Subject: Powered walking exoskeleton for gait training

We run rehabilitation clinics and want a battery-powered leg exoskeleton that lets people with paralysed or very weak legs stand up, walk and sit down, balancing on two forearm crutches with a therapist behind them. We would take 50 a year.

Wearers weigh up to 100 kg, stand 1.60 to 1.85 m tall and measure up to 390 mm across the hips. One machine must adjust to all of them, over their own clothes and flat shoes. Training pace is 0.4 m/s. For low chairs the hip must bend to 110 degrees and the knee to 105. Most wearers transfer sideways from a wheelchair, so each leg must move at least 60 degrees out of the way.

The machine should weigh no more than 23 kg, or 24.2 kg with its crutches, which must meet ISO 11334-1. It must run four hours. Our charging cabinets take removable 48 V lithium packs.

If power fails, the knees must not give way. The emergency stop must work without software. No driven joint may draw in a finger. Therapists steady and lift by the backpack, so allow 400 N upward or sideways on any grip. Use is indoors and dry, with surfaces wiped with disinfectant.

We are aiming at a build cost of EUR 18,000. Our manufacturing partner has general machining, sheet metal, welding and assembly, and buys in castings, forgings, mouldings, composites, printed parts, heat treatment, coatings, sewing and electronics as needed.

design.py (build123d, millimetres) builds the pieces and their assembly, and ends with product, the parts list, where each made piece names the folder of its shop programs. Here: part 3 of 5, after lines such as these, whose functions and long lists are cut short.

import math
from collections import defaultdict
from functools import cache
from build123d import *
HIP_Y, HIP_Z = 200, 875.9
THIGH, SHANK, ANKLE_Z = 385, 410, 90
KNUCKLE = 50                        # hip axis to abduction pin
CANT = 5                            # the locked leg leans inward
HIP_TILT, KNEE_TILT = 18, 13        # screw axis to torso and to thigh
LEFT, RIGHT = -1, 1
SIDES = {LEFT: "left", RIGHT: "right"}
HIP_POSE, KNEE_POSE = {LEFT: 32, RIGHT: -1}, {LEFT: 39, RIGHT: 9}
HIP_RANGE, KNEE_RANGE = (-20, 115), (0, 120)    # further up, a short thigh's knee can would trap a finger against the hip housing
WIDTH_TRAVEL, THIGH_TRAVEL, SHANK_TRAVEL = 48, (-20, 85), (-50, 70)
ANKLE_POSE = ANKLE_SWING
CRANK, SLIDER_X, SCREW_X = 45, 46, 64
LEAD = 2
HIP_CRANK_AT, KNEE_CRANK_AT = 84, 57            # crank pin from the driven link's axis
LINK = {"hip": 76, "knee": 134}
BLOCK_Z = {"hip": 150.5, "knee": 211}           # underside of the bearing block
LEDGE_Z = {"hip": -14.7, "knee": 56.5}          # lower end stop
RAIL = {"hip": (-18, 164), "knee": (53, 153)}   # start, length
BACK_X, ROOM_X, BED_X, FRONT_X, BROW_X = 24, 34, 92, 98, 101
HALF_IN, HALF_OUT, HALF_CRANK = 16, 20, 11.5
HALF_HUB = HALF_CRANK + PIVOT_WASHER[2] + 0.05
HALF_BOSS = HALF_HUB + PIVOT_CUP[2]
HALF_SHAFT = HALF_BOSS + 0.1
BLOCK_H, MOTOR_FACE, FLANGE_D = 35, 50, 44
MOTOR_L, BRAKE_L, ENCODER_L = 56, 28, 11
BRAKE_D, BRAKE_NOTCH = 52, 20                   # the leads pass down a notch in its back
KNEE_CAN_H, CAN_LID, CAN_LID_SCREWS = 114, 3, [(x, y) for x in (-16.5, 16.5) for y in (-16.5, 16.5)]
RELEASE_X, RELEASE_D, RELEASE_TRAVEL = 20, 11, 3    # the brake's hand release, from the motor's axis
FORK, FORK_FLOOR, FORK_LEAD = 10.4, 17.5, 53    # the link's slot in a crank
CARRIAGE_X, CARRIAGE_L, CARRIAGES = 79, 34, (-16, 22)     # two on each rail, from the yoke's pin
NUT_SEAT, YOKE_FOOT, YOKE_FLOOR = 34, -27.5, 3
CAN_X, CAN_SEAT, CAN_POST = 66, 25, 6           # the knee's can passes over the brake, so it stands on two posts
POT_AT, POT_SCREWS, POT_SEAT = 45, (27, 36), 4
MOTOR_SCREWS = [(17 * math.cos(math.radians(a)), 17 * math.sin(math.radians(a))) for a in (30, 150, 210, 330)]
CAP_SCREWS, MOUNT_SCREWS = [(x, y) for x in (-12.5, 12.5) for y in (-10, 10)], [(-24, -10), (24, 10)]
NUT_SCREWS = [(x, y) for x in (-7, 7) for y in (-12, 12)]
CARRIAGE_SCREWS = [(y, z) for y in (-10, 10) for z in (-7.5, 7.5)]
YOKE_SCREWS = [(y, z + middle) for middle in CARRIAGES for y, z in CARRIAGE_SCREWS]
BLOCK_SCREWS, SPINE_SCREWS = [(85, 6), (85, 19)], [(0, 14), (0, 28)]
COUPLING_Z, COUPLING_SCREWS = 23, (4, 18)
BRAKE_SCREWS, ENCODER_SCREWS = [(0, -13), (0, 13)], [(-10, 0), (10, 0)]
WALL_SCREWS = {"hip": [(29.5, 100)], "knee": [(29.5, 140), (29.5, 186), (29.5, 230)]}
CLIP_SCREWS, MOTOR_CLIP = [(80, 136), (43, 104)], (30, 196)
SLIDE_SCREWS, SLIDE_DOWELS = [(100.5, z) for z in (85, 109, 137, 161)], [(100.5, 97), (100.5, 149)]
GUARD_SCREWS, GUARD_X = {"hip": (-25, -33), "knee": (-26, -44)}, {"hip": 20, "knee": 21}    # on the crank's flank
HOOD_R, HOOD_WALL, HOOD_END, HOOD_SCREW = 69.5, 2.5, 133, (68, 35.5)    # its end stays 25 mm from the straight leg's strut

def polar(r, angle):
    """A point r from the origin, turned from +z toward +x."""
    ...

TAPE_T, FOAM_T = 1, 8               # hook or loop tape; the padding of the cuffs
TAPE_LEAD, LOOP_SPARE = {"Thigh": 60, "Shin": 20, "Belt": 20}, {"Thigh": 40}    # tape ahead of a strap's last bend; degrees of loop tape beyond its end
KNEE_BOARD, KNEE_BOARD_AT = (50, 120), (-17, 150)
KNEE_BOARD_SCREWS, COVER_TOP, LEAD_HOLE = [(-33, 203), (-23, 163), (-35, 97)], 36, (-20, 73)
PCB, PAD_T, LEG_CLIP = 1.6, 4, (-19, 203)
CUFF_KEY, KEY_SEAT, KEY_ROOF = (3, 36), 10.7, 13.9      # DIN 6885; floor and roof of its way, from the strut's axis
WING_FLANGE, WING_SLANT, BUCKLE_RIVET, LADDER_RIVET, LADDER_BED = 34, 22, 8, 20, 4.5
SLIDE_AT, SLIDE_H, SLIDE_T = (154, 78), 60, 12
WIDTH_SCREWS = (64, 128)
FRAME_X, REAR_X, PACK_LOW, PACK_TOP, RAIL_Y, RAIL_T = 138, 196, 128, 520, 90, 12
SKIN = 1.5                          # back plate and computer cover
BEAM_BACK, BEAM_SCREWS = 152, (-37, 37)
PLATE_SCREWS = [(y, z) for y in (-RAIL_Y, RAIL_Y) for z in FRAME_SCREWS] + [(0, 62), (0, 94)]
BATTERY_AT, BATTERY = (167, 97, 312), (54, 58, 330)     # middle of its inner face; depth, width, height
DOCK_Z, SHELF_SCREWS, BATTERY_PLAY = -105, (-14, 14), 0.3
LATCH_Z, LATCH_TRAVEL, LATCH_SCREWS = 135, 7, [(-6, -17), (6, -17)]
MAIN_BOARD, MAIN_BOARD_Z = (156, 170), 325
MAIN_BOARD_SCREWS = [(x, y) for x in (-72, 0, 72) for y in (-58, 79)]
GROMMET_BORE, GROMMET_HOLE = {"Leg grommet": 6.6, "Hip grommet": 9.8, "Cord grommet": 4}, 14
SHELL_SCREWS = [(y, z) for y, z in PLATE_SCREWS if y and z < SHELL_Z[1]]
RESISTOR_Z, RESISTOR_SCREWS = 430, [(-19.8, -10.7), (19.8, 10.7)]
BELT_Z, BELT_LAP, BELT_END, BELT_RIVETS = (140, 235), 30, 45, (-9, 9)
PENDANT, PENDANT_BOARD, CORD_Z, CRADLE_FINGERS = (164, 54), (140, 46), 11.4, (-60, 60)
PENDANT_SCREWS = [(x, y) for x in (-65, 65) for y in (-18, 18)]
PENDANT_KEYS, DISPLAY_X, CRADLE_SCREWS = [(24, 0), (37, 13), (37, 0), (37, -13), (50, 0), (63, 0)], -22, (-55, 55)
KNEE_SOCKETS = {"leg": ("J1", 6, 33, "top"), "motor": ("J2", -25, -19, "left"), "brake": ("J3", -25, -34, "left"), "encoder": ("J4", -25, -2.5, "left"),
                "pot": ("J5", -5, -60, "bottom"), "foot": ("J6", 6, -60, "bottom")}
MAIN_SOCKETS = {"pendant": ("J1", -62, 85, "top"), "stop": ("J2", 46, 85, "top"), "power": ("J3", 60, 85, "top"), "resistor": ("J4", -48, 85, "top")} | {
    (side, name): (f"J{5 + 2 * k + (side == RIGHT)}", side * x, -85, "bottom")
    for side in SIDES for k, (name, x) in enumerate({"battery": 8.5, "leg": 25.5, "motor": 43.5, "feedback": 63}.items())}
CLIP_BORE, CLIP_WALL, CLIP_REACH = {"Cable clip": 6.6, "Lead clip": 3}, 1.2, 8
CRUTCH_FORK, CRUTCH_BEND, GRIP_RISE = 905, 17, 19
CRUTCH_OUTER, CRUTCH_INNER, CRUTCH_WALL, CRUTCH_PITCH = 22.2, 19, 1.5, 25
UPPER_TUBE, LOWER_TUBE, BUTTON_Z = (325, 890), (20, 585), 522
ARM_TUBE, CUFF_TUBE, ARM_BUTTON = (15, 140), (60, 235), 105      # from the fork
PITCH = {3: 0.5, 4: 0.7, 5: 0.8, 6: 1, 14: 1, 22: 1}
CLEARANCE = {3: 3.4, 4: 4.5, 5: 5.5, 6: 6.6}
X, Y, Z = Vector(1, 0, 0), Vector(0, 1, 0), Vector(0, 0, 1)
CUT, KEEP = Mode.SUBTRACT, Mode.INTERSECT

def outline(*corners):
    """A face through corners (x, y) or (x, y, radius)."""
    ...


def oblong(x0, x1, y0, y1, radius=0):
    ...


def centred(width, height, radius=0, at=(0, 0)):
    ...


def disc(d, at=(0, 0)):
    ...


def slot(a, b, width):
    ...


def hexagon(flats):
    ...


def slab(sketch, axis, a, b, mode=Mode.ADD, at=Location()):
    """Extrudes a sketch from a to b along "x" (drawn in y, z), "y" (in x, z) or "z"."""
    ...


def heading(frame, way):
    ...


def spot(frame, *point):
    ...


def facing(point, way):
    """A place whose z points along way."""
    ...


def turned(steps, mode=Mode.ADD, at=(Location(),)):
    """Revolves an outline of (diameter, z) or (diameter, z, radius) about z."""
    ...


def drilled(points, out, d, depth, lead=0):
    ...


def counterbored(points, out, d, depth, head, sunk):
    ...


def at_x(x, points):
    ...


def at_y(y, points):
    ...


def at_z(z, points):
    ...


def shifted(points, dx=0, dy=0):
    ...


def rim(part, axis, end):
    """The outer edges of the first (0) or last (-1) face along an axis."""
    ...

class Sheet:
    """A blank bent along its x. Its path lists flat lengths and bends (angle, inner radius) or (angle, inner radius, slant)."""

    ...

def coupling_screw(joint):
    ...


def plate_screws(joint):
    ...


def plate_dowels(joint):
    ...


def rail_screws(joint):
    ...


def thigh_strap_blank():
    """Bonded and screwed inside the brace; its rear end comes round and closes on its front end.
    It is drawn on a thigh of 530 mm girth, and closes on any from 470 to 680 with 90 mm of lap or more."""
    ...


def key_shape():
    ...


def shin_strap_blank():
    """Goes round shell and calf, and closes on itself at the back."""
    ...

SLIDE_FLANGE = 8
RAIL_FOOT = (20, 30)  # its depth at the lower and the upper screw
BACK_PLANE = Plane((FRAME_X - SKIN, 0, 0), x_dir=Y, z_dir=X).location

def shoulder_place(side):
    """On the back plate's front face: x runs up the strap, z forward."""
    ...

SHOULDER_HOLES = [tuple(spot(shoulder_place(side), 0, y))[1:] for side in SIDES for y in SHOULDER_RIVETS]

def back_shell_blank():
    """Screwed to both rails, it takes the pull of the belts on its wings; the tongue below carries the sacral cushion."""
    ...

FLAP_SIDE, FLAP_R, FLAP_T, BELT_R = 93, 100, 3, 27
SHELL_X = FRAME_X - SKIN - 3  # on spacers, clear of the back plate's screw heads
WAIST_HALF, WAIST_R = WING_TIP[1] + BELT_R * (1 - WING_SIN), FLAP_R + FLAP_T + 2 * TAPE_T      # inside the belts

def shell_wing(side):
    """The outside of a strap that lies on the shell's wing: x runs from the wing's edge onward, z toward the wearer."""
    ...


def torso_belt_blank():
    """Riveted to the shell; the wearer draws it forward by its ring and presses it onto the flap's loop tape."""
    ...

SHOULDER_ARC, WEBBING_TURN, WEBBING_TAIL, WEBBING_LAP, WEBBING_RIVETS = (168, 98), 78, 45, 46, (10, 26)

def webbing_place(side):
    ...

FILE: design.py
@cache
def chest_webbing_blank(side):
    """From the buckle on the shoulder strap, under the arm, to the shell's wing; each bend slants so as to lay it on the next face."""
    flank, path = Plane((0, side * (WAIST_HALF + 2), 0), z_dir=Y * -side).location, []
    for face, radius in ((flank, 60), (shell_wing(side), BELT_R)):
        sheet = Sheet(2, *path)
        ahead = (webbing_place(side) * sheet.panel(len(sheet.bends)) * Pos(sheet.length, 0)).inverse() * face
        normal = heading(ahead, Z)
        path += [((radius + 2) * (1 - normal.Z) + ahead.position.dot(normal)) / normal.X,
                 (math.degrees(math.acos(normal.Z)), radius, math.degrees(math.atan2(-normal.Y, -normal.X)))]
    sheet = Sheet(2, *path, WEBBING_LAP)
    return sheet.strip(25, 0, *[disc(4.1, (sheet.length - x, 0)) for x in WEBBING_RIVETS])


def wing_rivets():
    """Of belts and webbing, from the wing's edge and the hip axis."""
    sheet = chest_webbing_blank(LEFT)
    end = shell_wing(LEFT).inverse() * webbing_place(LEFT) * sheet.panel(2)
    return [(-BELT_LAP / 2, z + y) for z in BELT_Z for y in BELT_RIVETS] + [tuple(spot(end, sheet.length - x, 0))[:2] for x in WEBBING_RIVETS]


def make_left_chest_webbing():
    return chest_webbing_blank(LEFT).formed()


def make_right_chest_webbing():
    return chest_webbing_blank(RIGHT).formed()


def pendant_shape(inset=0):
    return centred(PENDANT[0] - 2 * inset, PENDANT[1] - 2 * inset, 12 - inset)


def make_pendant_base():
    with BuildPart() as part:
        slab(pendant_shape(), "z", 0, 8)
        fillet(rim(part, Axis.Z, 0), 3)
        slab(pendant_shape(2), "z", 2, 8, CUT)
        for boss in PENDANT_SCREWS + [(30, 6), (44, -6), (-58, 8)]:
            slab(disc(8, boss), "z", 1, 8)
        for x in CRADLE_FINGERS:
            for side in SIDES:
                slab(outline(*[(side * (PENDANT[1] / 2 + y), z) for y, z in ((0, 5.45), (-0.6, 6.05), (0, 7.4))]), "x", x - 4, x + 4, CUT)
        counterbored(at_z(0, PENDANT_SCREWS), -Z, 3.2, 8, 6, 3)
    return part.part


def make_pendant_top():
    with BuildPart() as part:
        slab(pendant_shape(), "z", 8, 20)
        fillet(rim(part, Axis.Z, -1), 3)
        slab(pendant_shape(2), "z", 8, 18, CUT)
        for boss in PENDANT_SCREWS:
            slab(disc(7, boss), "z", 8 + PCB, 19)
        drilled(at_z(8 + PCB, PENDANT_SCREWS), -Z, 2.3, 8)
        slab(centred(62, 24, 2, (DISPLAY_X, 0)), "z", 17, 20, CUT)
        drilled(at_z(20, PENDANT_KEYS), Z, 9.6, 3)
        drilled([(-PENDANT[0] / 2, 0, CORD_Z)], -X, 5.5, 3)
        slab(oblong(-2.2, 2.2, 8, CORD_Z), "x", -PENDANT[0] / 2, 3 - PENDANT[0] / 2, CUT)
    return part.part


def make_pendant_cradle():
    """Four fingers snap into notches in the pendant's sides; it comes out at about 15 N."""
    inside = PENDANT[1] / 2 + 0.3
    finger = [(0, 1.5), (1.2, 1.5), (1.2, 13), (0, 13), (-0.8, 11), (0, 10.2)]
    with BuildPart() as part:
        slab(pendant_shape(-2.4), "z", 0, 13)
        slab(pendant_shape(-0.3), "z", 5, 13, CUT)
        slab(centred(90, 38, 6), "z", 0, 5, CUT)
        for x in CRADLE_FINGERS:
            for side in SIDES:
                slab(centred(8, 6, at=(x, side * (inside + 1.5))), "z", 1.5, 13, CUT)
                slab(outline(*[(side * (inside + y), z) for y, z in finger]), "x", x - 3, x + 3)
        counterbored([(x, 0, 5) for x in CRADLE_SCREWS], Z, 4.1, 5, 12, 3)
    return part.part


def board(size, screws, leg_sockets=(), hand=1):
    with BuildPart() as part:
        slab(centred(*size, 3), "z", 0, PCB)
        drilled(at_z(PCB, screws), Z, 3.2, PCB)
        for _, x, y, edge in leg_sockets:  # pegs of a Micro-Fit 2x4 header
            drilled([(x * hand + 2.35 * side, y + (-4.6 if edge == "top" else 4.6), PCB) for side in SIDES], Z, 3, PCB)
    return part.part


def knee_board_screws(side):
    return [(-side * (x - KNEE_BOARD_AT[0]), z - KNEE_BOARD_AT[1]) for x, z in KNEE_BOARD_SCREWS + [LEG_CLIP]]


def make_main_board():
    return board(MAIN_BOARD, MAIN_BOARD_SCREWS, [MAIN_SOCKETS[side, "leg"] for side in SIDES])


def make_left_knee_board():
    return board(KNEE_BOARD, knee_board_screws(LEFT), [KNEE_SOCKETS["leg"]])


def make_right_knee_board():
    return board(KNEE_BOARD, knee_board_screws(RIGHT), [KNEE_SOCKETS["leg"]], -1)


def make_pendant_board():
    return board(PENDANT_BOARD, PENDANT_SCREWS)


# ======== Crutch, bought whole

CRUTCH_TUBES = {"upper": (CRUTCH_OUTER, UPPER_TUBE, [BUTTON_Z + CRUTCH_PITCH * k for k in range(-3, 9)]), "lower": (CRUTCH_INNER, LOWER_TUBE, [BUTTON_Z]),
                "arm": (CRUTCH_OUTER, ARM_TUBE, [ARM_BUTTON - CRUTCH_PITCH, ARM_BUTTON]), "cuff": (CRUTCH_INNER, CUFF_TUBE, [ARM_BUTTON])}
BUTTON_HOLE = 6.2


def crutch_tube(name):
    d, (start, end), button_holes = CRUTCH_TUBES[name]
    with BuildPart() as part:
        slab(disc(d) - disc(d - 2 * CRUTCH_WALL), "z", start, end)
        drilled([(0, d / 2, z) for z in button_holes], Y, BUTTON_HOLE, d)
    return part.part


def make_crutch_upper_tube():
    return crutch_tube("upper")


def make_crutch_lower_tube():
    return crutch_tube("lower")


def make_crutch_arm_tube():
    return crutch_tube("arm")


def make_crutch_cuff_tube():
    return crutch_tube("cuff")


def make_crutch_handle():
    """Drawn from the fork, where leg, forearm tube and grip meet."""
    arm, grip = [Rot(0, CRUTCH_BEND, 0)], [Rot(0, GRIP_RISE - 90, 0)]
    with BuildPart() as part:
        Sphere(18)
        turned([(30, 0), (28, -62), (26, -64)])
        turned([(26, 44), (28, 42), (29, 0)], at=arm)
        turned([(26, 152), (35, 148), (35, 141), (30, 136), (33, 105), (33, 85), (29, 46), (35, 42), (35, 36), (26, 32), (24, 0), (22, -19), (16, -22)], at=grip)
        turned([(16, 152), (16, 30)], CUT, grip)
        turned([(CRUTCH_OUTER + 0.2, UPPER_TUBE[1] - CRUTCH_FORK), (CRUTCH_OUTER + 0.2, -65)], CUT)
        turned([(CRUTCH_OUTER + 0.2, 45), (CRUTCH_OUTER + 0.2, ARM_TUBE[0])], CUT, arm)
    return part.part


def make_crutch_cuff():
    """Drawn from the top of its tube; open at the front."""
    centre = (-58, 0)
    with BuildPart() as part:
        slab(disc(94, centre) - disc(87, centre), "z", -22, 20)
        slab(oblong(-30, 30, -23, 21) - oblong(14, 50, -22.2, 20.2, 10) - oblong(-50, -14, -22.2, 20.2, 10), "x", -120, -80, CUT)
        slab(outline((-14, -32, 3), (14, -32, 3), (16, 12, 8), (-14, 20)), "y", -13, 13)
        turned([(5, 14.6), (8, 13), (8, 0)], at=[facing((-2, 0, 8), Y * side) for side in SIDES])  # heads of the hinge pin
        drilled([(0, 0, -32)], -Z, CRUTCH_INNER + 0.2, 32)
    return part.part


def make_crutch_collar():
    with BuildPart() as part:
        turned([(25, 18), (27, 16), (27, -3), (23, -7)])
        counterbored([(0, 0, 18)], Z, CRUTCH_INNER + 0.3, 25, CRUTCH_OUTER + 0.2, 18)
    return part.part


def make_crutch_clip():
    """A split band that grips the tube and guards a snap button."""
    with BuildPart() as part:
        turned([(27, 9), (31.5, 6), (31.5, -6), (27, -9)])
        slab(centred(28, 40), "z", -9, 9, KEEP)
        drilled([(0, 0, 9)], Z, CRUTCH_OUTER - 0.08, 18)
        drilled([(0, 16, 0)], Y, 13, 32)  # room for a fingertip
        slab(oblong(0, 16, -1, 1), "z", -9, 9, CUT)
    return part.part


# ======== Bought parts

def ring(bore, outside, height):
    with BuildPart() as part:
        slab(disc(outside) - disc(bore), "z", 0, height)
    return part.part


def round_part(steps, bore=0):
    with BuildPart() as part:
        turned(steps)
        if bore:
            slab(disc(bore), "z", -200, 200, CUT)
    return part.part


def make_screw(standard, d, length):
    tip = [(d, 0.12 * d - length), (0.76 * d, -length)]
    cap = {3: 5.5, 4: 7, 5: 8.5, 6: 10}.get(d, 0)
    head, key = {"ISO4762": ([(0.9 * cap, d), (cap, 0.9 * d), (cap, 0), (d, 0)], 0.8 * d),
                 "ISO7380": ([(0.9 * d, 0.55 * d), (1.5 * d, 0.36 * d), (1.9 * d, 0.08 * d), (1.9 * d, 0), (d, 0)], 0.63 * d),
                 "ISO10642": ([(2.24 * d, 0), (d, -0.62 * d)], 0.63 * d),
                 "ISO4026": ([(d, 0)], 0.5 * d),
                 "ISO7050": ([(5.6, 0), (d, -1.35)], 2),
                 "TAPPING": ([(3.6, 2.4), (5.5, 1.4), (5.5, 0), (d, 0)], 2)}[standard]
    with BuildPart() as part:
        turned(head + tip)
        slab(hexagon(key), "z", head[0][1] - 0.4 * d, head[0][1], CUT)
    return part.part


def make_dowel(d, length):
    return round_part([(0.85 * d, length), (d, length - 0.6), (d, 0.6), (0.85 * d, 0)])


def make_cuff_key():
    with BuildPart() as part:
        slab(key_shape(), "x", -KEY_SEAT, -KEY_SEAT - CUFF_KEY[0])
    return part.part


def make_rivet(grip):
    return round_part([(2, 2.4), (5.4, 1.5), (7, 0), (4, 0), (4, -grip), (7, -grip), (5.4, -grip - 1.5), (2, -grip - 2.4)])


def make_guide_rail(joint):
    start, length = RAIL[joint]
    with BuildPart() as part:
        slab(oblong(BED_X - 8, BED_X, -6, 6), "z", start, start + length)
        counterbored(at_x(BED_X - 8, rail_screws(joint)), -X, 3.5, 8, 6, 4)
    return part.part


def make_carriage():
    with BuildPart() as part:
        slab(oblong(CARRIAGE_X, BED_X - 3, -13.5, 13.5), "z", -CARRIAGE_L / 2, CARRIAGE_L / 2)
        slab(oblong(BED_X - 8.05, BED_X, -6.05, 6.05), "z", -CARRIAGE_L / 2, CARRIAGE_L / 2, CUT)
        drilled(at_x(CARRIAGE_X, CARRIAGE_SCREWS), -X, 3, 4)
    return part.part


def make_ball_screw(joint):
    """Drawn from the shoulder under its bearings."""
    end = LEDGE_Z[joint] - YOKE_FOOT + 10 - BLOCK_Z[joint]
    with BuildPart() as part:
        turned([(6, 33), (6, 22), (8, 22), (8, 0), (12, 0), (12, end + 1), (10, end)])
        slab(oblong(-3, 3, 2.5, 3), "z", 23, 33, CUT)
    return part.part


def make_coupling():
    with BuildPart() as part:
        turned([(20, 22), (20, 14), (17, 14), (17, 8), (20, 8), (20, 0)])
        drilled([(0, 0, 22)], Z, 6, 22)
        drilled([(0, 10, z) for z in COUPLING_SCREWS], Y, 4, 9)
    return part.part


def make_ball_nut():
    with BuildPart() as part:
        slab(centred(23, 31, 3), "z", 0, 5)
        slab(disc(21.98), "z", -19, 0)
        drilled([(0, 0, 5)], Z, 12.1, 24)
        counterbored(at_z(5, NUT_SCREWS), Z, CLEARANCE[3], 5, 5.8, 3)
    return part.part


def make_motor():
    with BuildPart() as part:
        turned([(38, MOTOR_L), (40, MOTOR_L - 1), (40, 0), (21.98, 0), (21.98, -2)])
        turned([(6.1, MOTOR_L), (6.1, 46), (21, 46), (21, 8), (6.1, 8), (6.1, -2)], CUT)
        drilled(at_z(0, MOTOR_SCREWS), -Z, 3, 5.5)
        drilled(at_z(MOTOR_L, BRAKE_SCREWS + ENCODER_SCREWS), Z, 3, 5.5)
    return part.part


def make_rotor(tail):
    with BuildPart() as part:
        turned([(6, MOTOR_L + tail), (6, 45), (20, 45), (20, 9), (6, 9), (6, -15)])
        for flat in ((-15, -5), (MOTOR_L, MOTOR_L + tail)):
            slab(oblong(-3, 3, 2.5, 3), "z", *flat, CUT)
    return part.part


def make_hub(d, start):
    """A brake's or an encoder's; it slides onto the flat of the motor's tail, with retaining compound."""
    with BuildPart() as part:
        slab(disc(d) - (disc(6.05) & oblong(-4, 4, -4, 2.53)), "z", start, start + 7)
    return part.part


def make_brake():
    with BuildPart() as part:
        turned([(BRAKE_D, BRAKE_L), (BRAKE_D, 0)])
        slab(oblong(-BRAKE_D, -BRAKE_NOTCH, -8, 8, 2), "z", 0, BRAKE_L, CUT)
        drilled([(RELEASE_X, 0, BRAKE_L)], Z, 4.1, 12 + RELEASE_TRAVEL)
        counterbored([(0, 0, 0)], -Z, 7, BRAKE_L, 18.4, 8)
        counterbored(at_z(BRAKE_L, BRAKE_SCREWS), Z, CLEARANCE[3], BRAKE_L, 5.8, BRAKE_L - 12)
        drilled(at_z(BRAKE_L, ENCODER_SCREWS), Z, 3, 5.5)
    return part.part


def make_brake_release():
    """Held down, it lifts the armature by a lever in the brake, and the knee can be bent without power."""
    top = KNEE_CAN_H + BLOCK_H - MOTOR_FACE - MOTOR_L
    with BuildPart() as part:
        turned([(RELEASE_D - 1, top), (RELEASE_D, top - 0.5), (RELEASE_D, top - 6), (4, top - 6), (4, BRAKE_L - 12)], at=[Pos(RELEASE_X, 0)])
    return part.part


def make_encoder():
    with BuildPart() as part:
        turned([(27, ENCODER_L), (28, ENCODER_L - 0.5), (28, 0)])
        drilled([(0, 0, 0)], -Z, 12.4, 9.5)
        counterbored(at_z(ENCODER_L, ENCODER_SCREWS), Z, CLEARANCE[3], ENCODER_L, 5.8, ENCODER_L - 4)
    return part.part


def make_potentiometer():
    with BuildPart() as part:
        turned([(22, POT_SEAT + 5.5), (22, POT_SEAT)])
        drilled([(0, 0, POT_SEAT)], -Z, 12.2, 4)
    return part.part


def make_potentiometer_rotor():
    with BuildPart() as part:
        turned([(12, POT_SEAT + 3.8), (12, POT_SEAT + 0.1)])
        slab(hexagon(6), "z", -4, POT_SEAT + 0.1)
    return part.part


def make_cable_clip(bore):
    """A P-clip: the cable runs along y."""
    with BuildPart() as part:
        slab(oblong(-4, CLIP_REACH, 0, 2), "y", -4, 4)
        slab(disc(bore + 2 * CLIP_WALL, (CLIP_REACH, bore / 2 + CLIP_WALL)), "y", -4, 4)
        slab(disc(bore, (CLIP_REACH, bore / 2 + CLIP_WALL)), "y", -4, 4, CUT)
        drilled([(0, 0, 2)], Z, CLEARANCE[3], 2)
    return part.part


def make_grommet(bore):
    hole = GROMMET_HOLE
    return round_part([(bore + 2, 7), (hole - 1, 2), (hole + 3, 2), (hole + 3, 0), (hole, 0), (hole, -SKIN), (hole + 1.4, -SKIN), (hole - 1, -4)], bore)


def ladder_way(rivet):
    """The strap runs right through, over the sunk head of the rivet."""
    slab(oblong(-20, 40, -8.1, 8.1), "z", LADDER_BED, LADDER_BED + 3.6, CUT)
    counterbored([(rivet, 0, 17)], Z, 4.1, 17, 8, 15)


def make_buckle():
    with BuildPart() as part:
        slab(outline((-10, 0), (34, 0), (34, 12, 2), (16, 16, 10), (-10, 12, 3)), "y", -12, 12)
        slab(oblong(-10, 40, -12, 12, 3.5), "z", 0, 17, KEEP)
        for side in SIDES:
            slab(centred(16, 4, at=(28, side * 5)), "z", 9.5, 17, CUT)
        ladder_way(BUCKLE_RIVET)
    return part.part


def make_strap_adjuster():
    """Its lever locks the ladder strap's other end at any tooth."""
    with BuildPart() as part:
        slab(Pos(LADDER_RIVET, 0) * outline((-9, 0), (9, 0), (9, 11, 2), (-9, 14, 2)), "y", -11, 11)
        ladder_way(LADDER_RIVET)
    return part.part


@cache
def ladder_blank():
    """From its spare end. The buckle draws it in by 30 mm more; buckle and adjuster together let it out by 70."""
    return Sheet(2, 14, (-40, 30), 45.4, (-70, 13), 58).strip(16, 3)


def make_ladder_strap():
    sheet = ladder_blank()
    with BuildPart() as part:
        add(sheet.formed())
        for x in range(3, int(sheet.length) - 4, 3):
            slab(outline((0, 1.5), (2.8, 1.5), (0, 3.2)), "y", -6, 6, at=sheet.along(x))
    return part.part


def make_foot_sensor(pad, *tail):
    with BuildPart() as part:
        slab(disc(pad, tail[0]), "z", 0, 0.4)
        for a, b in zip(tail, tail[1:]):
            slab(slot(a, b, 5), "z", 0, 0.4)
    return part.part


def make_cell_pack():
    """Four layers of two by two cells; the protection board takes the three spare places."""
    with BuildPart() as part:
        slab(oblong(-24.3, 24.3, 9.5 - BATTERY[1], -2.5, 9), "z", -146, 146)
        slab(centred(16, 28, 2, (0, DOCK_Z)), "y", -3, 0)
    return part.part


def make_battery_dock():
    with BuildPart() as part:
        slab(centred(18, 30, 2), "y", 0, 6)
        slab(centred(12, 24, 3.2), "y", 6, 14)
        slab(outline((-6.6, 8.1), (6.6, 8.1), (6, 11), (-6, 11)), "z", -4, 4)
    return part.part


def make_battery_latch():
    """Its bolt points along +y."""
    with BuildPart() as part:
        slab(centred(24, 46, 3), "z", 0, 3)
        slab(oblong(-12, 12, -12, 23, 3), "z", 3, 8)
        slab(oblong(-6.1, 6.1, -3 - LATCH_TRAVEL, 23), "z", 1.9, 6.1, CUT)
        slab(oblong(-4.1, 4.1, -3 - LATCH_TRAVEL, 8), "z", 6, 8, CUT)
        drilled(at_z(3, LATCH_SCREWS), Z, 3.2, 3)
    return part.part


def make_latch_bolt():
    with BuildPart() as part:
        slab(oblong(-6, 6, -3, BATTERY[2] / 2 - LATCH_Z - 0.5), "z", 2, 6)
        slab(outline((-3, 6), (8, 6), (8, 11, 1), (-3, 9, 1)), "x", -4, 4)
    return part.part


def make_braking_resistor():
    with BuildPart() as part:
        slab(oblong(-7, 7, 0, 15, 1), "x", -24.5, 24.5)
        slab(disc(2, (0, 7.5)), "x", -35, 35)
        for x, y in RESISTOR_SCREWS:
            slab(slot((x, 0), (x, y), 7), "z", 0, 2.5)
        drilled(at_z(2.5, RESISTOR_SCREWS), Z, 3.2, 2.5)
    return part.part


def make_nut(d, flats, height):
    with BuildPart() as part:
        slab(hexagon(flats) - disc(d), "z", 0, height)
        turned([(flats, height), (1.2 * flats, height - 0.08 * flats), (1.2 * flats, 0.08 * flats), (flats, 0)], KEEP)
    return part.part


def make_can_post():
    with BuildPart() as part:
        slab(hexagon(5.5), "z", 0, CAN_POST)
        turned([(3, 0), (3, -5.1), (2.2, -5.5)])
        drilled([(0, 0, CAN_POST)], Z, 3, 4.5)
    return part.part


def make_rocker_switch():
    with BuildPart() as part:
        slab(centred(21, 15), "z", 0, 2)
        slab(centred(19, 12.7), "z", -11, 0)
        slab(centred(7.8, 4.8), "z", -17, -11)
        slab(outline((-8, 2), (8, 2), (8, 5), (-8, 3)), "y", -5, 5)
    return part.part


def make_block(width, height, depth):
    with BuildPart() as part:
        slab(centred(width, height, 1), "z", 0, depth)
    return part.part


TAPED = {"Thigh": thigh_strap_blank, "Shin": shin_strap_blank, "Belt": torso_belt_blank}

def make_tape(kind, layer):
    """The hook (1) or the loop half (2), as it lies inside a strap's last bend."""
    strap = TAPED[kind]()
    angle, radius = strap.bends[-1][2:4]
    angle += LOOP_SPARE.get(kind, 0) * (layer - 1)
    return Sheet(TAPE_T, TAPE_LEAD[kind], (angle, radius - layer * TAPE_T), strap.length - strap.starts[-1]).strip(strap.flat.bounding_box().size.Y).formed()


def make_cam_buckle():
    """The webbing runs along x, from z = 0 to 2; its lever lies outside."""
    with BuildPart() as part:
        slab(centred(34, 32, 4), "z", -5, 4)
        slab(outline((-15, -5), (-15, -7, 1), (6, -10, 8), (14, -5)), "y", -12, 12)
        slab(oblong(-20, 20, -12.6, 12.6), "z", 0.2, 2, CUT)
    return part.part


def make_d_ring():
    with BuildPart() as part:
        slab(outline((0, -23, 4), (30, -23, 22), (30, 23, 22), (0, 23, 4)) - outline((4, -19, 1), (26, -19, 18), (26, 19, 18), (4, 19, 1)), "z", 0, 3.8)
    return part.part


def make_snap_button():
    with BuildPart() as part:
        slab(outline((-7.4, 4), (-7.4, -4), (0, -40, 1.5), (7.4, -4), (7.4, 4), (6.9, 4), (6.9, -4), (0, -37.6, 1), (-6.9, -4), (-6.9, 4)), "x", -3.1, 3.1)
        turned([(4, 15), (6.1, 14), (6.1, 7.2)], at=[facing((0, 0, 0), Y * side) for side in SIDES])
    return part.part


def make_crutch_tip():
    with BuildPart() as part:
        turned([(25, 62), (29, 58), (31, 40), (42, 16), (43, 6), (34, 0)])
        drilled([(0, 0, 62)], Z, CRUTCH_INNER - 0.6, 62 - LOWER_TUBE[0])
    return part.part


# ======== Bill of materials

BLACK, PRINTED, CLOTH, WEBBING, BRIGHT = "#262628 anodised", "#1d1d1f plastic", "#141415 fabric", "#242325 fabric", "stainless steel"
AL75, AL61, AL52, CRMO = "aluminium 7075-T6", "aluminium 6061-T6", "aluminium 5052-H32", "alloy steel 42CrMo4"  # the steel is cut as sold, tempered to 30 HRC
MADE = {
    (AL75, BLACK): "Knee plate A, Knee plate B, Hip plate A, Hip plate B, Knee spine, Hip spine, Hip wall, Knee crank, Left hip crank, Right hip crank, "
                   "Left thigh sleeve, Right thigh sleeve, Spring cap, Left thigh socket, Right thigh socket, Shank strut, Shank collar, Cuff clamp, "
                   "Left shin arm, Right shin arm, Shin mount, Ankle housing, Ankle cover, Left footplate, Right footplate, "
                   "Left width slide, Right width slide, Handle foot, Hip bearing block",
    (AL75, "#3c3a3a anodised"): "Ankle bracket, Lock ring",
    (AL75, "aluminium"): "Bearing block, Motor mount, Bearing cap, Yoke",
    (AL61, BLACK): "Pelvis beam, Torso rail, Back shell, Left thigh brace, Right thigh brace",
    ("aluminium 6061-T4", BLACK): "Handle",
    (AL52, BLACK): "Back plate, Computer cover",
    (CRMO, "blackened steel"): "Hip link, Knee link, Thigh stub, Centring fork, Shank rod, Ankle rocker, Ankle plunger, Pivot screw",
    (CRMO, "chrome"): "Thigh tube",
    ("hardened shaft steel", "steel"): "Pivot shaft",
    ("stainless steel 303", BRIGHT): "Spring seat",
    ("spring steel", "steel"): "Lock spring, Centring spring, Stance spring, Heel spring",
    ("PA12", PRINTED): "Knee can, Knee can lid, Hip can, Knee guard, Knee hood, Hip guard, Pivot cap, Left board cover, Right board cover, Battery case, Battery lid, "
                       "Battery shelf, Upper battery shelf, Pendant base, Pendant top, Pendant cradle, Left heel stop, Right heel stop",
    ("ABS", PRINTED): "Shin shell",
    ("PP", "#77767c plastic"): "Buckle wing, Ladder wing",
    ("rubber NBR", "black rubber"): "Stop pad, Hip stop pad, Left tread, Right tread, Heel pad, Toe pad",
    ("foam", CLOTH): "Back cushion, Side cushion, Shoulder cushion, Sacral cushion, Thigh pad, Brace pad, Shin cushion",
    ("fabric", CLOTH): "Torso flap, Shin pad, Shoulder strap",  # knitted spacer fabric
    ("fabric", WEBBING): "Thigh strap, Shin strap, Torso belt, Ring tab, Left chest webbing, Right chest webbing",
    ("FR4", "green plastic"): "Main board, Left knee board, Right knee board, Pendant board",
}


def thread(d, start, end, male=False, pitch=None):
    return {"male": male, "d": d, "pitch": pitch or PITCH[d], "from": list(start), "to": list(end)}


def taps(points, way, d, depth):
    return [thread(d, p, Vector(p) + way * depth) for p in points]


def bought(name, grams, finish="steel", material="steel", threads=()):
    return {"bought": name, "grams": grams, "finish": finish, "material": material} | ({"threads": list(threads)} if threads else {})


MOTOR = "brushless motor 40 mm 48 V 200 W, 0.36 Nm rated, 1.2 Nm peak"
BRAKE, ENCODER = "spring-applied servo brake 52 mm 48 V 7 W 2 Nm with hand release", "incremental encoder 28 mm 5 V 1000 lines with commutation tracks"
POT, THRUST = "flat rotary potentiometer 22 mm 10k", "angular contact ball bearing 708 A, 30 degrees, 8x22x7, matched back to back with light preload"
BINDING, STOP = "ratchet buckle with ladder strap 16 mm and length adjuster", "emergency stop switch 22 mm, two normally closed contacts, 60 V 2 A"
LATCH, CRUTCH = "spring-loaded slide latch 24 x 46", "forearm crutch ISO 11334-1, 22 mm tube, both lengths adjustable, for 130 kg"
BOUGHT = {
    "Motor": bought(MOTOR, 300, threads=taps(at_z(0, MOTOR_SCREWS), Z, 3, 5.5) + taps(at_z(MOTOR_L, BRAKE_SCREWS + ENCODER_SCREWS), -Z, 3, 5.5)),
    "Hip rotor": bought(MOTOR, 95), "Knee rotor": bought(MOTOR, 100),
    "Brake": bought(BRAKE, 280, "blackened steel", threads=taps(at_z(BRAKE_L, ENCODER_SCREWS), -Z, 3, 5.5)), "Brake hub": bought(BRAKE, 12),
    "Brake release": bought(BRAKE, 7, "blackened steel"),
    "Encoder": bought(ENCODER, 12, PRINTED, "PC"), "Encoder disc": bought(ENCODER, 2, "aluminium", "aluminium"),
    "Potentiometer": bought(POT, 6, "blue plastic", "PA6"), "Potentiometer rotor": bought(POT, 2),
    "Coupling": bought("bellows coupling 20 x 22, bores 6, 2 Nm", 17, "aluminium", "aluminium", taps([(0, 10, z) for z in COUPLING_SCREWS], -Y, 4, 7.5)),
    "Locknut": bought("precision locknut M8x1", 6, threads=[thread(8, (0, 0, 0), (0, 0, 6.5), pitch=1)]),
    "Thrust bearing inner": bought(THRUST, 4), "Thrust bearing outer": bought(THRUST, 8),
    "Pivot bearing": bought("drawn cup needle bearing HK2010, 8.2 kN static", 12),
    "Thrust washer": bought("PTFE-lined thrust washer 20 x 32 x 0.5", 1, "bronze", "bronze"),
    "Knuckle pin": bought("hardened dowel pin ISO 8734 8x40", 16, material="bearing steel 100Cr6"),
    "Long pin": bought("hardened dowel pin ISO 8734 8x30", 12, material="bearing steel 100Cr6"),
    "Short pin": bought("hardened dowel pin ISO 8734 8x22", 9, material="bearing steel 100Cr6"),
    "Ankle pin": bought("hardened and ground straight pin 10 h6 x 28 with 0.3 chamfers", 17, material="bearing steel 100Cr6"),
    "Cuff key": bought("parallel key DIN 6885 A 3x3x36", 2.5, material="steel C45"),
    "Needle cup": bought("drawn cup needle bearing HK0810", 3),
    "Thrust bush": bought("PTFE-lined flanged bush 20x22x12", 8, "bronze", "bronze"),
    "Stub bush": bought("PTFE-lined bush 14x16x15", 5, "bronze", "bronze"),
    "Ankle bush": bought("PTFE-lined bush 10x12x20", 5, "bronze", "bronze"),
    "Ankle bumper": bought("hardened steel washer 9 x 18 x 2, 45 HRC", 3, material="steel C45"),
    "Hardened rest": bought("hardened rest pad 10 x 4", 2.4, material="bearing steel 100Cr6"),
    "Braking resistor": bought("aluminium-housed wirewound resistor 4.7 ohm 50 W", 32, "#b8923a anodised", "aluminium"),
    "Nut": {"bought": "ISO4032 M4", "finish": "blackened steel"}, "Small nut": {"bought": "ISO4032 M3"},
    "Wide washer": bought("wide washer 4.3 x 12 x 1", 0.8, "blackened steel"),
    "Standoff": {"bought": "STANDOFF M3x10"}, "Washer": {"bought": "ISO7089 M6"}, "Rivet washer": {"bought": "ISO7089 M4"}, "Power switch": {"bought": "SWITCH rocker"},
    "Lid screw": bought("countersunk tapping screw ISO 7050 2.9x9.5", 0.4, "blackened steel", threads=[thread(2.9, (0, 0, -1.4), (0, 0, -9.5), True, -1.1)]),
    "Can post": bought("male-female hexagon standoff M3 x 6", 1.2, threads=[thread(3, (0, 0, 0), (0, 0, -5.5), True), *taps([(0, 0, CAN_POST)], -Z, 3, 4.5)]),
    "Spacer": bought("aluminium spacer 4.2 x 12 x 3", 0.8, "aluminium", "aluminium"),
    **{clip: bought(f"P-clip {bore} mm", 0.5, PRINTED, "PA6") for clip, bore in CLIP_BORE.items()},
    **{name: bought(f"split strain relief grommet {bore} mm for a {GROMMET_HOLE} mm hole", 1, "black rubber", "rubber") for name, bore in GROMMET_BORE.items()},
    "Cord bush": bought("strain relief bush 4 mm for a 5.5 mm slot", 0.3, "black rubber", "rubber"),
    "Buckle": bought(BINDING, 22, "#d8342c plastic", "PA6"), "Ladder strap": bought(BINDING, 7, "#38383c plastic", "TPU"),
    "Strap adjuster": bought(BINDING, 5, PRINTED, "PA6"),
    "Heel sensor": bought("force sensing resistor with film tail and sealed leads", 1, "grey plastic", "PET"),
    "Toe sensor": bought("force sensing resistor with long film tail and sealed leads", 2, "grey plastic", "PET"),
    "Cell pack": bought("lithium-ion battery pack of 13 cells 21700 in series, 46.8 V 4.5 Ah 30 A, with protection board, thermistor and socket", 980, "blue plastic", "PVC"),
    "Battery dock": bought("snap-in battery connector with sprung wiping contacts, 2-pole 60 V 30 A", 9, PRINTED, "PBT-GF30"),
    "Battery latch": bought(LATCH, 9, "#38383c plastic", "PA6"), "Latch bolt": bought(LATCH, 3, "#38383c plastic", "PA6"),
    "Stop switch": bought(STOP, 30, "yellow plastic", "PA6", [thread(22, (0, 0, 0), (0, 0, -32), True, 1)]),
    "Switch nut": bought("panel nut M22x1", 2, PRINTED, "PA6", [thread(22, (0, 0, 0), (0, 0, 6), pitch=1)]),
    "Stop button": bought(STOP, 8, "red plastic", "PA6"),
    "Display": bought("LCD module 128 x 32, I2C, 3.3 V", 16, "#a9bca4 plastic", "glass"),
    "Key": bought("tactile switch with round cap", 1, "#9a9c9e plastic", "PA6"),
    "D-ring": bought("D-ring for 38 mm webbing", 9, "blackened steel"),
    "Cam buckle": bought("sew-on cam buckle for 25 mm webbing", 9, PRINTED, "acetal (POM)"),
    **{f"{kind} {half} tape": bought(f"sew-on hook-and-loop tape, {kind.lower()} width", 4 if kind == "Thigh" else 2, WEBBING, "fabric") for kind in TAPED for half in ("hook", "loop")},
    **{f"Crutch {name} tube": bought(CRUTCH, grams, BLACK, AL61) for name, grams in (("upper", 146), ("lower", 126), ("arm", 32), ("cuff", 39))},
    **{f"Crutch {name}": bought(CRUTCH, grams, PRINTED, "PA6-GF30") for name, grams in (("handle", 135), ("cuff", 65), ("collar", 5), ("clip", 4))},
    "Crutch tip": bought(CRUTCH, 55, "#3a3a3e rubber", "rubber"),
    "Snap button": bought(CRUTCH, 4, material="spring steel"),
}
for drive_name, (_, rail_length) in RAIL.items():
    ball_screw, guide = f"ball screw 12 x {LEAD} with flanged nut, {drive_name} length", f"miniature linear guide 12 mm, two carriages of 4.3 kN static each, rail {rail_length}"
    BOUGHT |= {f"{drive_name.title()} ball screw": bought(ball_screw, 120, threads=[thread(8, (0, 0, 22), (0, 0, 12.5), True, 1)]),
               f"{drive_name.title()} ball nut": bought(ball_screw, 55),
               f"{drive_name.title()} rail": bought(guide, round(0.65 * rail_length)),
               f"{drive_name.title()} carriage": bought(guide, 34, threads=taps(at_x(CARRIAGE_X, CARRIAGE_SCREWS), X, 3, 4))}

# Every screw in metal goes in with medium threadlocker, which also keeps the set screws that guide, stop or preload.
FASTENERS = {"Cap screw": "ISO4762", "Button screw": "ISO7380", "Sunk screw": "ISO10642", "Set screw": "ISO4026", "Cover screw": "ISO7380",
             "Dowel": "ISO2338", "Rivet": "RIVET", "Tapping screw": "TAPPING"}


# ======== Assembly

PLACES, BODIES = defaultdict(list), defaultdict(list, torso=[])
JOINS, JOINTS, LOOPS, COUPLES, FOLLOWERS, DRIVES, STOPS, COILS, NAMED, HOLDS = [], [], [], [], [], [], [], [], {}, {}


class Bench:
    """A sub-assembly: notes where each copy lies, what it moves with, and how it goes in."""

    def __init__(self, name, frame, body):
        self.name, self.frame, self.body, self.steps = name, frame, body, []

    def copy(self, piece, place, body=None):
        PLACES[piece].append(self.frame * place)
        name = f"{piece}-{len(PLACES[piece])}"
        BODIES[body or self.body].append(name)
        return name

    def step(self, names, way, travel, **words):
        if self.steps and not words:
            words = {"from": heading(self.frame, way), "travel": travel}
        self.steps.append({"put": names} | words)

    def put(self, piece, place=Location(), way=None, travel=60, body=None, to=None, by="press", **words):
        name = self.copy(piece, place, body)
        self.step([name], way or heading(place, Z), travel, **words)
        JOINS.extend([name, other, by] for other in ([to] if isinstance(to, str) else to or []))
        return name

    def each(self, piece, points, out, travel=30, body=None, to=None, by="press"):
        names = [self.copy(piece, facing(p, out), body) for p in points]
        self.step(names, out, travel)
        JOINS.extend([name, to, by] for name in names if to)
        return names

    def unit(self, fixed, moving, place, body, way=Z, travel=60):
        names = [self.copy(fixed, place), self.copy(moving, place, body)]
        self.step(names, way, travel)
        return names

    def aside(self, name, place=Location(), body=None):
        return Bench(f"{self.name} {name}".strip(), self.frame * place, body or self.body)

    def take(self, other, way=Z, travel=80, **words):
        """Brings in a sub-assembly along its own direction."""
        if self.steps and not words:
            words = {"from": heading(other.frame, way), "travel": travel}
        self.steps += [{"group": other.name, "steps": other.steps}, {"put": ["@" + other.name]} | words]


def joint(name, kind, on, moves, frame, axis, span=None, **words):
    JOINTS.append({"name": name, "type": kind, "on": on, "moves": moves, "at": frame.position, "axis": heading(frame, axis)} | ({"range": span} if span else {}) | words)


def seated(spring, frame, body, length, other, **words):
    COILS.append({"copy": spring, "from": [body, frame.position], "to": [other, spot(frame, 0, 0, length)]} | words)


def hook_and_loop(bench, kind, place, under, over, body=None):
    """A closure that the helper opens and shuts: hook tape sewn inside a strap's end, loop tape to what it laps over."""
    sheet = TAPED[kind]()
    start = place * sheet.panel(len(sheet.bends) - 1) * Pos(sheet.starts[-2] - TAPE_LEAD[kind], 0, sheet.thickness)
    tapes = [bench.copy(f"{kind} {half} tape", start * Pos(0, 0, k * TAPE_T), body) for k, half in enumerate(("hook", "loop"))]
    bench.step(tapes, Z, 0, in_place="wound")
    JOINS.extend([tape, cloth, "sew"] for tape, cloth in zip(tapes, (over, under)))


def slider_crank(drive, angle):
    """Height of the yoke's pin and lean of the link at a crank angle."""
    x, z = polar(CRANK, angle)
    lean = math.degrees(math.asin((SLIDER_X - x) / LINK[drive]))
    return z + polar(LINK[drive], lean)[1], lean


TORSO = Pos(0, 0, HIP_Z)
CRADLE = Pos(BATTERY_AT[0], 0, PACK_TOP + SKIN) * Rot(0, 0, 90)


@cache
def leg_frames(side):
    hip = TORSO * Pos(0, side * HIP_Y, 0)
    crank = hip * Rot(0, HIP_POSE[side], 0)
    knuckle = crank * Pos(0, 0, -KNUCKLE) * Rot(-side * CANT, 0, 0)
    knee = knuckle * Pos(0, 0, KNUCKLE - THIGH)
    shank = knee * Rot(0, -KNEE_POSE[side], 0)
    ankle = shank * Pos(0, 0, -SHANK) * Rot(0, ANKLE_POSE, 0)
    return {"hip": hip, "hip drive": hip * Rot(0, HIP_TILT, 0), "knuckle": knuckle, "knee": knee, "knee drive": knee * Rot(0, 0, 180) * Rot(0, KNEE_TILT, 0),
            "shank": shank, "ankle": ankle, "foot": ankle * Rot(side * CANT, 0, 0) * Pos(0, 0, -ANKLE_Z)}


def build_drive(drive, side, housing, driven):
    """Motor, coupling, ball screw, yoke on its guide, link and crank, shut in between two side plates."""
    name, kind, hand, knee = f"{SIDES[side]} {drive}", drive.title(), SIDES[side].title(), drive == "knee"
    screw, yoke, rod = f"{name} screw", f"{name} yoke", f"{name} link"
    pose, span, crank_at, tilt = (KNEE_POSE[side], KNEE_RANGE, KNEE_CRANK_AT, KNEE_TILT) if knee else (HIP_POSE[side], HIP_RANGE, HIP_CRANK_AT, HIP_TILT)
    out, angle, base = -side if knee else side, crank_at - tilt + pose, BLOCK_Z[drive]
    (height, lean), pin = slider_crank(drive, angle), polar(CRANK, angle)
    on_axis = lambda z: Pos(SCREW_X, 0, z)
    bench = Bench(f"{name} drive", leg_frames(side)[f"{drive} drive"], housing)

    spine = bench.put(f"{kind} spine")
    bench.put("Stop pad" if knee else "Hip stop pad", Pos(66 if knee else 68.5, 0, LEDGE_Z[drive]), to=spine, by="glue")
    bench.put(f"{kind} rail", way=Z, travel=240)
    bench.each("Cap screw M3x10", at_x(BED_X - 4, rail_screws(drive)), -X)
    for z in CARRIAGES:
        bench.put(f"{kind} carriage", Pos(0, 0, height + z), travel=240, body=yoke)
    bench.put("Yoke", Pos(0, 0, height), -X, body=yoke)
    bench.each("Cap screw M3x6", at_x(CARRIAGE_X - YOKE_FLOOR, shifted(YOKE_SCREWS, 0, height)), -X, 50, yoke)
    nut, shaft = bench.copy(f"{kind} ball nut", on_axis(height + NUT_SEAT), yoke), bench.copy(f"{kind} ball screw", on_axis(base), screw)
    bench.step([nut, shaft], Z, 200)
    bench.each("Cap screw M3x16", at_z(height + NUT_SEAT + 2, shifted(NUT_SCREWS, SCREW_X)), Z, body=yoke)

    head = bench.aside("bearings", Pos(0, 0, base))
    block = head.put("Bearing block" if knee else "Hip bearing block")
    for z in (7, 0):
        head.unit("Thrust bearing outer", "Thrust bearing inner", on_axis(z), screw, -Z)
    cap = head.put("Bearing cap", on_axis(0), -Z)
    head.each("Sunk screw M4x12", at_z(-4, shifted(CAP_SCREWS, SCREW_X)), -Z)
    head.put("Stop pad", on_axis(-6), -Z, to=cap, by="glue")
    bench.take(head)
    if knee:
        bench.each("Sunk screw M4x16", at_x(BROW_X, shifted(SPINE_SCREWS, 0, base)), X)
    bench.put("Locknut", on_axis(base + 14), body=screw)

    motor = bench.aside("motor", on_axis(base + MOTOR_FACE))
    stator, rotor = motor.unit("Motor", f"{kind} rotor", Location(), screw)
    if knee:
        brake, hub, button = [motor.copy(piece, Pos(0, 0, MOTOR_L), body) for piece, body in (("Brake", None), ("Brake hub", screw), ("Brake release", f"{name} release"))]
        motor.step([brake, hub, button], Z, 60)
        NAMED[name, "brake"] = brake
        JOINS.append([hub, rotor, "glue"])
        joint(f"{name} release", "slide", housing, f"{name} release", motor.frame * Pos(RELEASE_X, 0, MOTOR_L + BRAKE_L), -Z, [0, RELEASE_TRAVEL], holds_by=[brake, button])
        motor.each("Cap screw M3x16", at_z(MOTOR_L + 12, BRAKE_SCREWS), Z, 40)
    NAMED[name, "encoder"], wheel = motor.unit("Encoder", "Encoder disc", Pos(0, 0, MOTOR_L + BRAKE_L * knee), screw)
    motor.each("Cap screw M3x8", at_z(MOTOR_L + BRAKE_L * knee + 4, ENCODER_SCREWS), Z)
    JOINS.append([wheel, rotor, "glue"])
    motor.put("Coupling", Pos(0, 0, COUPLING_Z - MOTOR_FACE), -Z, body=screw)
    motor.each("Set screw M4x6", [(0, 8.5, COUPLING_Z - MOTOR_FACE + COUPLING_SCREWS[1])], Y, body=screw)
    motor.put("Motor mount", Pos(0, 0, BLOCK_H - MOTOR_FACE), -Z)
    motor.each("Cap screw M3x12", at_z(-8, MOTOR_SCREWS), -Z, 40)
    bench.take(motor)
    bench.each("Set screw M4x6", at_y(8.5, [coupling_screw(drive)]), Y, body=screw)
    bench.each("Cap screw M4x12", at_z(base + BLOCK_H + 6, shifted(MOUNT_SCREWS, SCREW_X)), Z)

    conrod = bench.aside("link", Pos(pin[0], 0, pin[1]) * Rot(0, lean, 0), rod)
    eyes = conrod.put(f"{kind} link")
    conrod.each("Needle cup", [(0, -5, 0), (0, -5, LINK[drive])], Y, to=eyes)
    bench.take(conrod, -Z, 40)
    bench.each("Long pin", [(SLIDER_X, -15, height)], Y, 40, yoke, f"Yoke-{len(PLACES['Yoke'])}")
    lever = bench.aside("crank", Rot(0, pose - tilt, 0), driven)
    crank = lever.put("Knee crank" if knee else f"{hand} hip crank")
    lever.put(f"{kind} guard", way=Y, travel=35)
    lever.each("Cap screw M3x10", [(GUARD_X[drive] + 5, 0, z) for z in GUARD_SCREWS[drive]], X, 50)
    if knee:  # the crank swings in about the pivot, and the link's eye passes under the guard's rim
        swing = {"at": bench.frame.position, "axis": heading(bench.frame, Y), "angle": 60}
        bench.take(lever, turn=swing, path=[heading(bench.frame, Z * -80)])
    else:
        bench.take(lever, heading(Rot(0, crank_at - FORK_LEAD, 0), -Z))
    bench.each("Short pin", at_y(-11, [pin]), Y, 40, driven, crank)
    wall = bench.put(f"{hand} thigh socket", Rot(0, -KNEE_TILT, 0) * Rot(0, 0, 180), Y) if knee else bench.put("Hip wall", way=Y)
    if knee:
        bench.put("Knee hood", way=heading(Rot(0, 120, 0), Z), travel=90)

    for face, letter in ((1, "A"), (-1, "B")):
        cheek = bench.aside(f"plate {letter}")
        plate = NAMED[name, "outer" if face == out else "inner"] = cheek.put(f"{kind} plate {letter}")
        cheek.each("Pivot bearing", [(0, face * HALF_BOSS, 0)], Y * -face, to=plate)
        cheek.each("Thrust washer", [(0, face * HALF_HUB, 0)], Y * -face, to=plate, by="glue")
        bench.take(cheek, Y * face, 40)
        for point, holder in zip(plate_dowels(drive), (block, wall)):
            bench.each("Dowel 5x10", at_y(face * (HALF_OUT - 10), [point]), Y * face, to=holder)
        bench.each("Sunk screw M4x10", at_y(face * HALF_OUT, plate_screws(drive)), Y * face)
        bench.each("Sunk screw M3x10", at_y(face * HALF_OUT, WALL_SCREWS[drive]), Y * face)
        if knee:
            bench.each("Lid screw", at_y(face * HALF_OUT, [HOOD_SCREW]), Y * face)
    bench.each("Pivot shaft", [(0, 0, 0)], Y * -out, 50, driven, crank)
    for face in (out, -out):
        NAMED[name, "axle"], = bench.each("Pivot screw", [(0, face * HALF_SHAFT, 0)], Y * face, body=driven)

    stroke = sorted(slider_crank(drive, angle - pose + end)[0] - height for end in span)
    joint(name, "hinge", housing, driven, bench.frame, Y, [end - pose for end in span])
    joint(rod, "hinge", driven, rod, conrod.frame, Y)
    joint(yoke, "slide", housing, yoke, bench.frame * on_axis(height), Z, stroke)
    joint(screw, "hinge", housing, screw, bench.frame * on_axis(base), Z)
    LOOPS.append({"between": [rod, yoke], "at": spot(bench.frame, SLIDER_X, 0, height), "axis": heading(bench.frame, Y)})
    COUPLES.append({"follows": screw, "drive": yoke, "ratio": -360 / LEAD, "between": [shaft, nut], "unit": True})
    # The screw pushes 1020 N rated and 3390 N peak. The knee's lever is 28 mm straight, 45 half bent and 36 seated; the hip's is 27 at full
    # extension, 33 at push-off, 40 upright and 35 seated. The amplifiers hold the torque to its peak; at the ends of the range there is less
    DRIVES.append({"joint": name, "by": [stator, rotor], "rated": 37, "peak": 120 if knee else 100, "speed": 200 if knee else 150, "brake": knee})
    if not knee:
        STOPS.append({"joint": name, "at": span[0] - pose, "between": [crank, wall]})
    NAMED.update({(name, "motor"): stator, (name, "crank"): crank, (name, "wall"): wall, (name, "spine"): spine})
    return bench


def build_frame(shop):
    """Pelvis beam, rails, back plate with the pad's shell, and the main board."""
    NAMED["beam"] = shop.put("Pelvis beam", Pos(0, 0, SLIDE_AT[1]))
    for side in SIDES:
        NAMED[side, "rail"] = shop.put("Torso rail", Pos(0, side * RAIL_Y, 0), X)
        for z, depth in zip(BEAM_SCREWS, RAIL_FOOT):
            shop.each(f"Cap screw M6x{depth + 10}", [(BEAM_BACK + depth, side * RAIL_Y, SLIDE_AT[1] + z)], X, 60)
        NAMED[side, "dock"] = shop.put("Battery dock", battery_place(side) * Pos(0, 0, DOCK_Z), Y * side, to=NAMED[side, "rail"], by="snap")
        for piece, end in (("Battery shelf", 0), ("Upper battery shelf", 180)):
            shelf = battery_place(side) * Rot(0, end, 0) * Pos(0, 0, -BATTERY[2] / 2 - BATTERY_PLAY)
            shop.put(piece, shelf, Y * side)
            shop.each("Cap screw M4x16", [spot(shelf, x, -7, -6) for x in SHELF_SCREWS], Y * side, 90)
    back = shop.aside("back")
    plate = back.put("Back plate", BACK_PLANE)
    posts = shifted(MAIN_BOARD_SCREWS, 0, MAIN_BOARD_Z)
    back.each("Standoff", at_x(FRAME_X - SKIN, posts), X, to=plate)
    back.put("Braking resistor", Pos(SKIN, 0, RESISTOR_Z) * BACK_PLANE)
    back.each("Button screw M3x8", at_x(FRAME_X - SKIN, shifted(RESISTOR_SCREWS, 0, RESISTOR_Z)), -X)
    back.each("Small nut", at_x(FRAME_X + 2.5, shifted(RESISTOR_SCREWS, 0, RESISTOR_Z)), X)
    shop.take(back, -X)
    shop.each("Button screw M4x10", at_x(FRAME_X - SKIN, [p for p in PLATE_SCREWS if p not in SHELL_SCREWS]), -X, 14)
    shop.each("Spacer", at_x(FRAME_X - SKIN, SHELL_SCREWS), -X)
    NAMED["shell"] = shop.put("Back shell", shell_place(), -X)
    shop.each("Button screw M4x16", at_x(SHELL_X - 3, SHELL_SCREWS), -X)
    for side in SIDES:
        NAMED[side, "shoulder"] = shop.put("Shoulder strap", shoulder_place(side) * Pos(-12, 0), Z, 150)
    shop.each("Rivet washer", at_x(FRAME_X - SKIN - PAD_T, SHOULDER_HOLES), -X)
    shop.each("Rivet 4x6.3", at_x(FRAME_X, SHOULDER_HOLES), X)
    shop.put("Main board", Pos(10, 0, MAIN_BOARD_Z) * BACK_PLANE, X)
    NAMED["frame done"], *_ = shop.each("Button screw M3x6", at_x(FRAME_X - SKIN + 10 + PCB, posts), X)


def battery_place(side):
    return Pos(BATTERY_AT[0], side * BATTERY_AT[1], BATTERY_AT[2]) * Rot(0, 0, 90 + 90 * side)


def by_middle(sheet, plane, count=None):
    """Places a band by the middle of one flat's underside: the one beyond so many bends, or beyond half of them."""
    count = count or len(sheet.bends) // 2
    return plane.location * (sheet.panel(count) * Pos(sum(sheet.starts[2 * count:2 * count + 2]) / 2, 0)).inverse()


def shell_place():
    return by_middle(back_shell_blank(), Plane((SHELL_X, 0, 0), x_dir=-Y, z_dir=-X))


def clip_on(bench, key, piece, place, along=Y, screw="Button screw M3x6"):
    HOLDS[key] = held(bench.frame * place, (CLIP_REACH, 0, CLIP_BORE[piece] / 2 + CLIP_WALL), along, by=bench.put(piece, place))
    bench.put(screw, place * Pos(0, 0, 2), travel=20)


def screw_on_clip(bench, key, piece, point, y, turn, screw="Button screw M3x6"):
    """A P-clip on a side face; its cable runs at this angle from z."""
    clip_on(bench, key, piece, Pos(point[0], y, point[1]) * Rot(0, turn, 0) * Plane((0, 0, 0), x_dir=-X, z_dir=Y * y).location, screw=screw)


def build_hip(shop, side):
    leg, frames = SIDES[side], leg_frames(side)
    hip = build_drive("hip", side, f"{leg} pelvis", f"{leg} hip crank")
    spine = NAMED[f"{leg} hip", "spine"]
    hip.each("Dowel 5x12", at_y(side * (HALF_OUT - 12), SLIDE_DOWELS), Y * side, to=spine)
    hip.each("Button screw M6x12", at_y(side * HALF_OUT, SLIDE_SCREWS), Y * side)
    hip.each("Dowel 5x18", at_y(-side * (HALF_OUT - 12), SLIDE_DOWELS), Y * -side, to=spine)
    slide = hip.put(f"{leg.title()} width slide", Rot(0, -HIP_TILT, 0) * Pos(SLIDE_AT[0], -side * HALF_OUT, SLIDE_AT[1]), Y * -side)
    hip.each("Cap screw M6x20", at_y(-side * (HALF_OUT + SLIDE_FLANGE), SLIDE_SCREWS), Y * -side)
    for key, piece, point, face in (("upper clip", "Cable clip", CLIP_SCREWS[0], side), ("lower clip", "Cable clip", CLIP_SCREWS[1], side),
                                    ("pot clip", "Lead clip", CLIP_SCREWS[1], -side)):
        screw_on_clip(hip, (side, key), piece, point, face * HALF_OUT, CLIP_TURN[key])
    shop.take(hip, Y * side, 200)
    clamps = [(side * y, SLIDE_AT[1]) for y in WIDTH_SCREWS]
    shop.each("Washer", at_x(SLIDE_AT[0] + SLIDE_T / 2, clamps), X)
    screws = shop.each("Cap screw M6x22", at_x(SLIDE_AT[0] + SLIDE_T / 2 + 1.6, clamps), X)
    joint(f"{leg} hip width", "slide", "torso", f"{leg} pelvis", frames["hip"] * Pos(SLIDE_AT[0], -side * 100, SLIDE_AT[1]), Y * side, [0, WIDTH_TRAVEL],
          holds_by=[NAMED["beam"], slide])
    STOPS.extend({"joint": f"{leg} hip width", "at": end, "between": [slide, screws[1]]} for end in (0, WIDTH_TRAVEL))


CLIP_TURN = {"upper clip": 75, "lower clip": 50, "pot clip": 35, "knee clip": 10, "motor clip": 165}
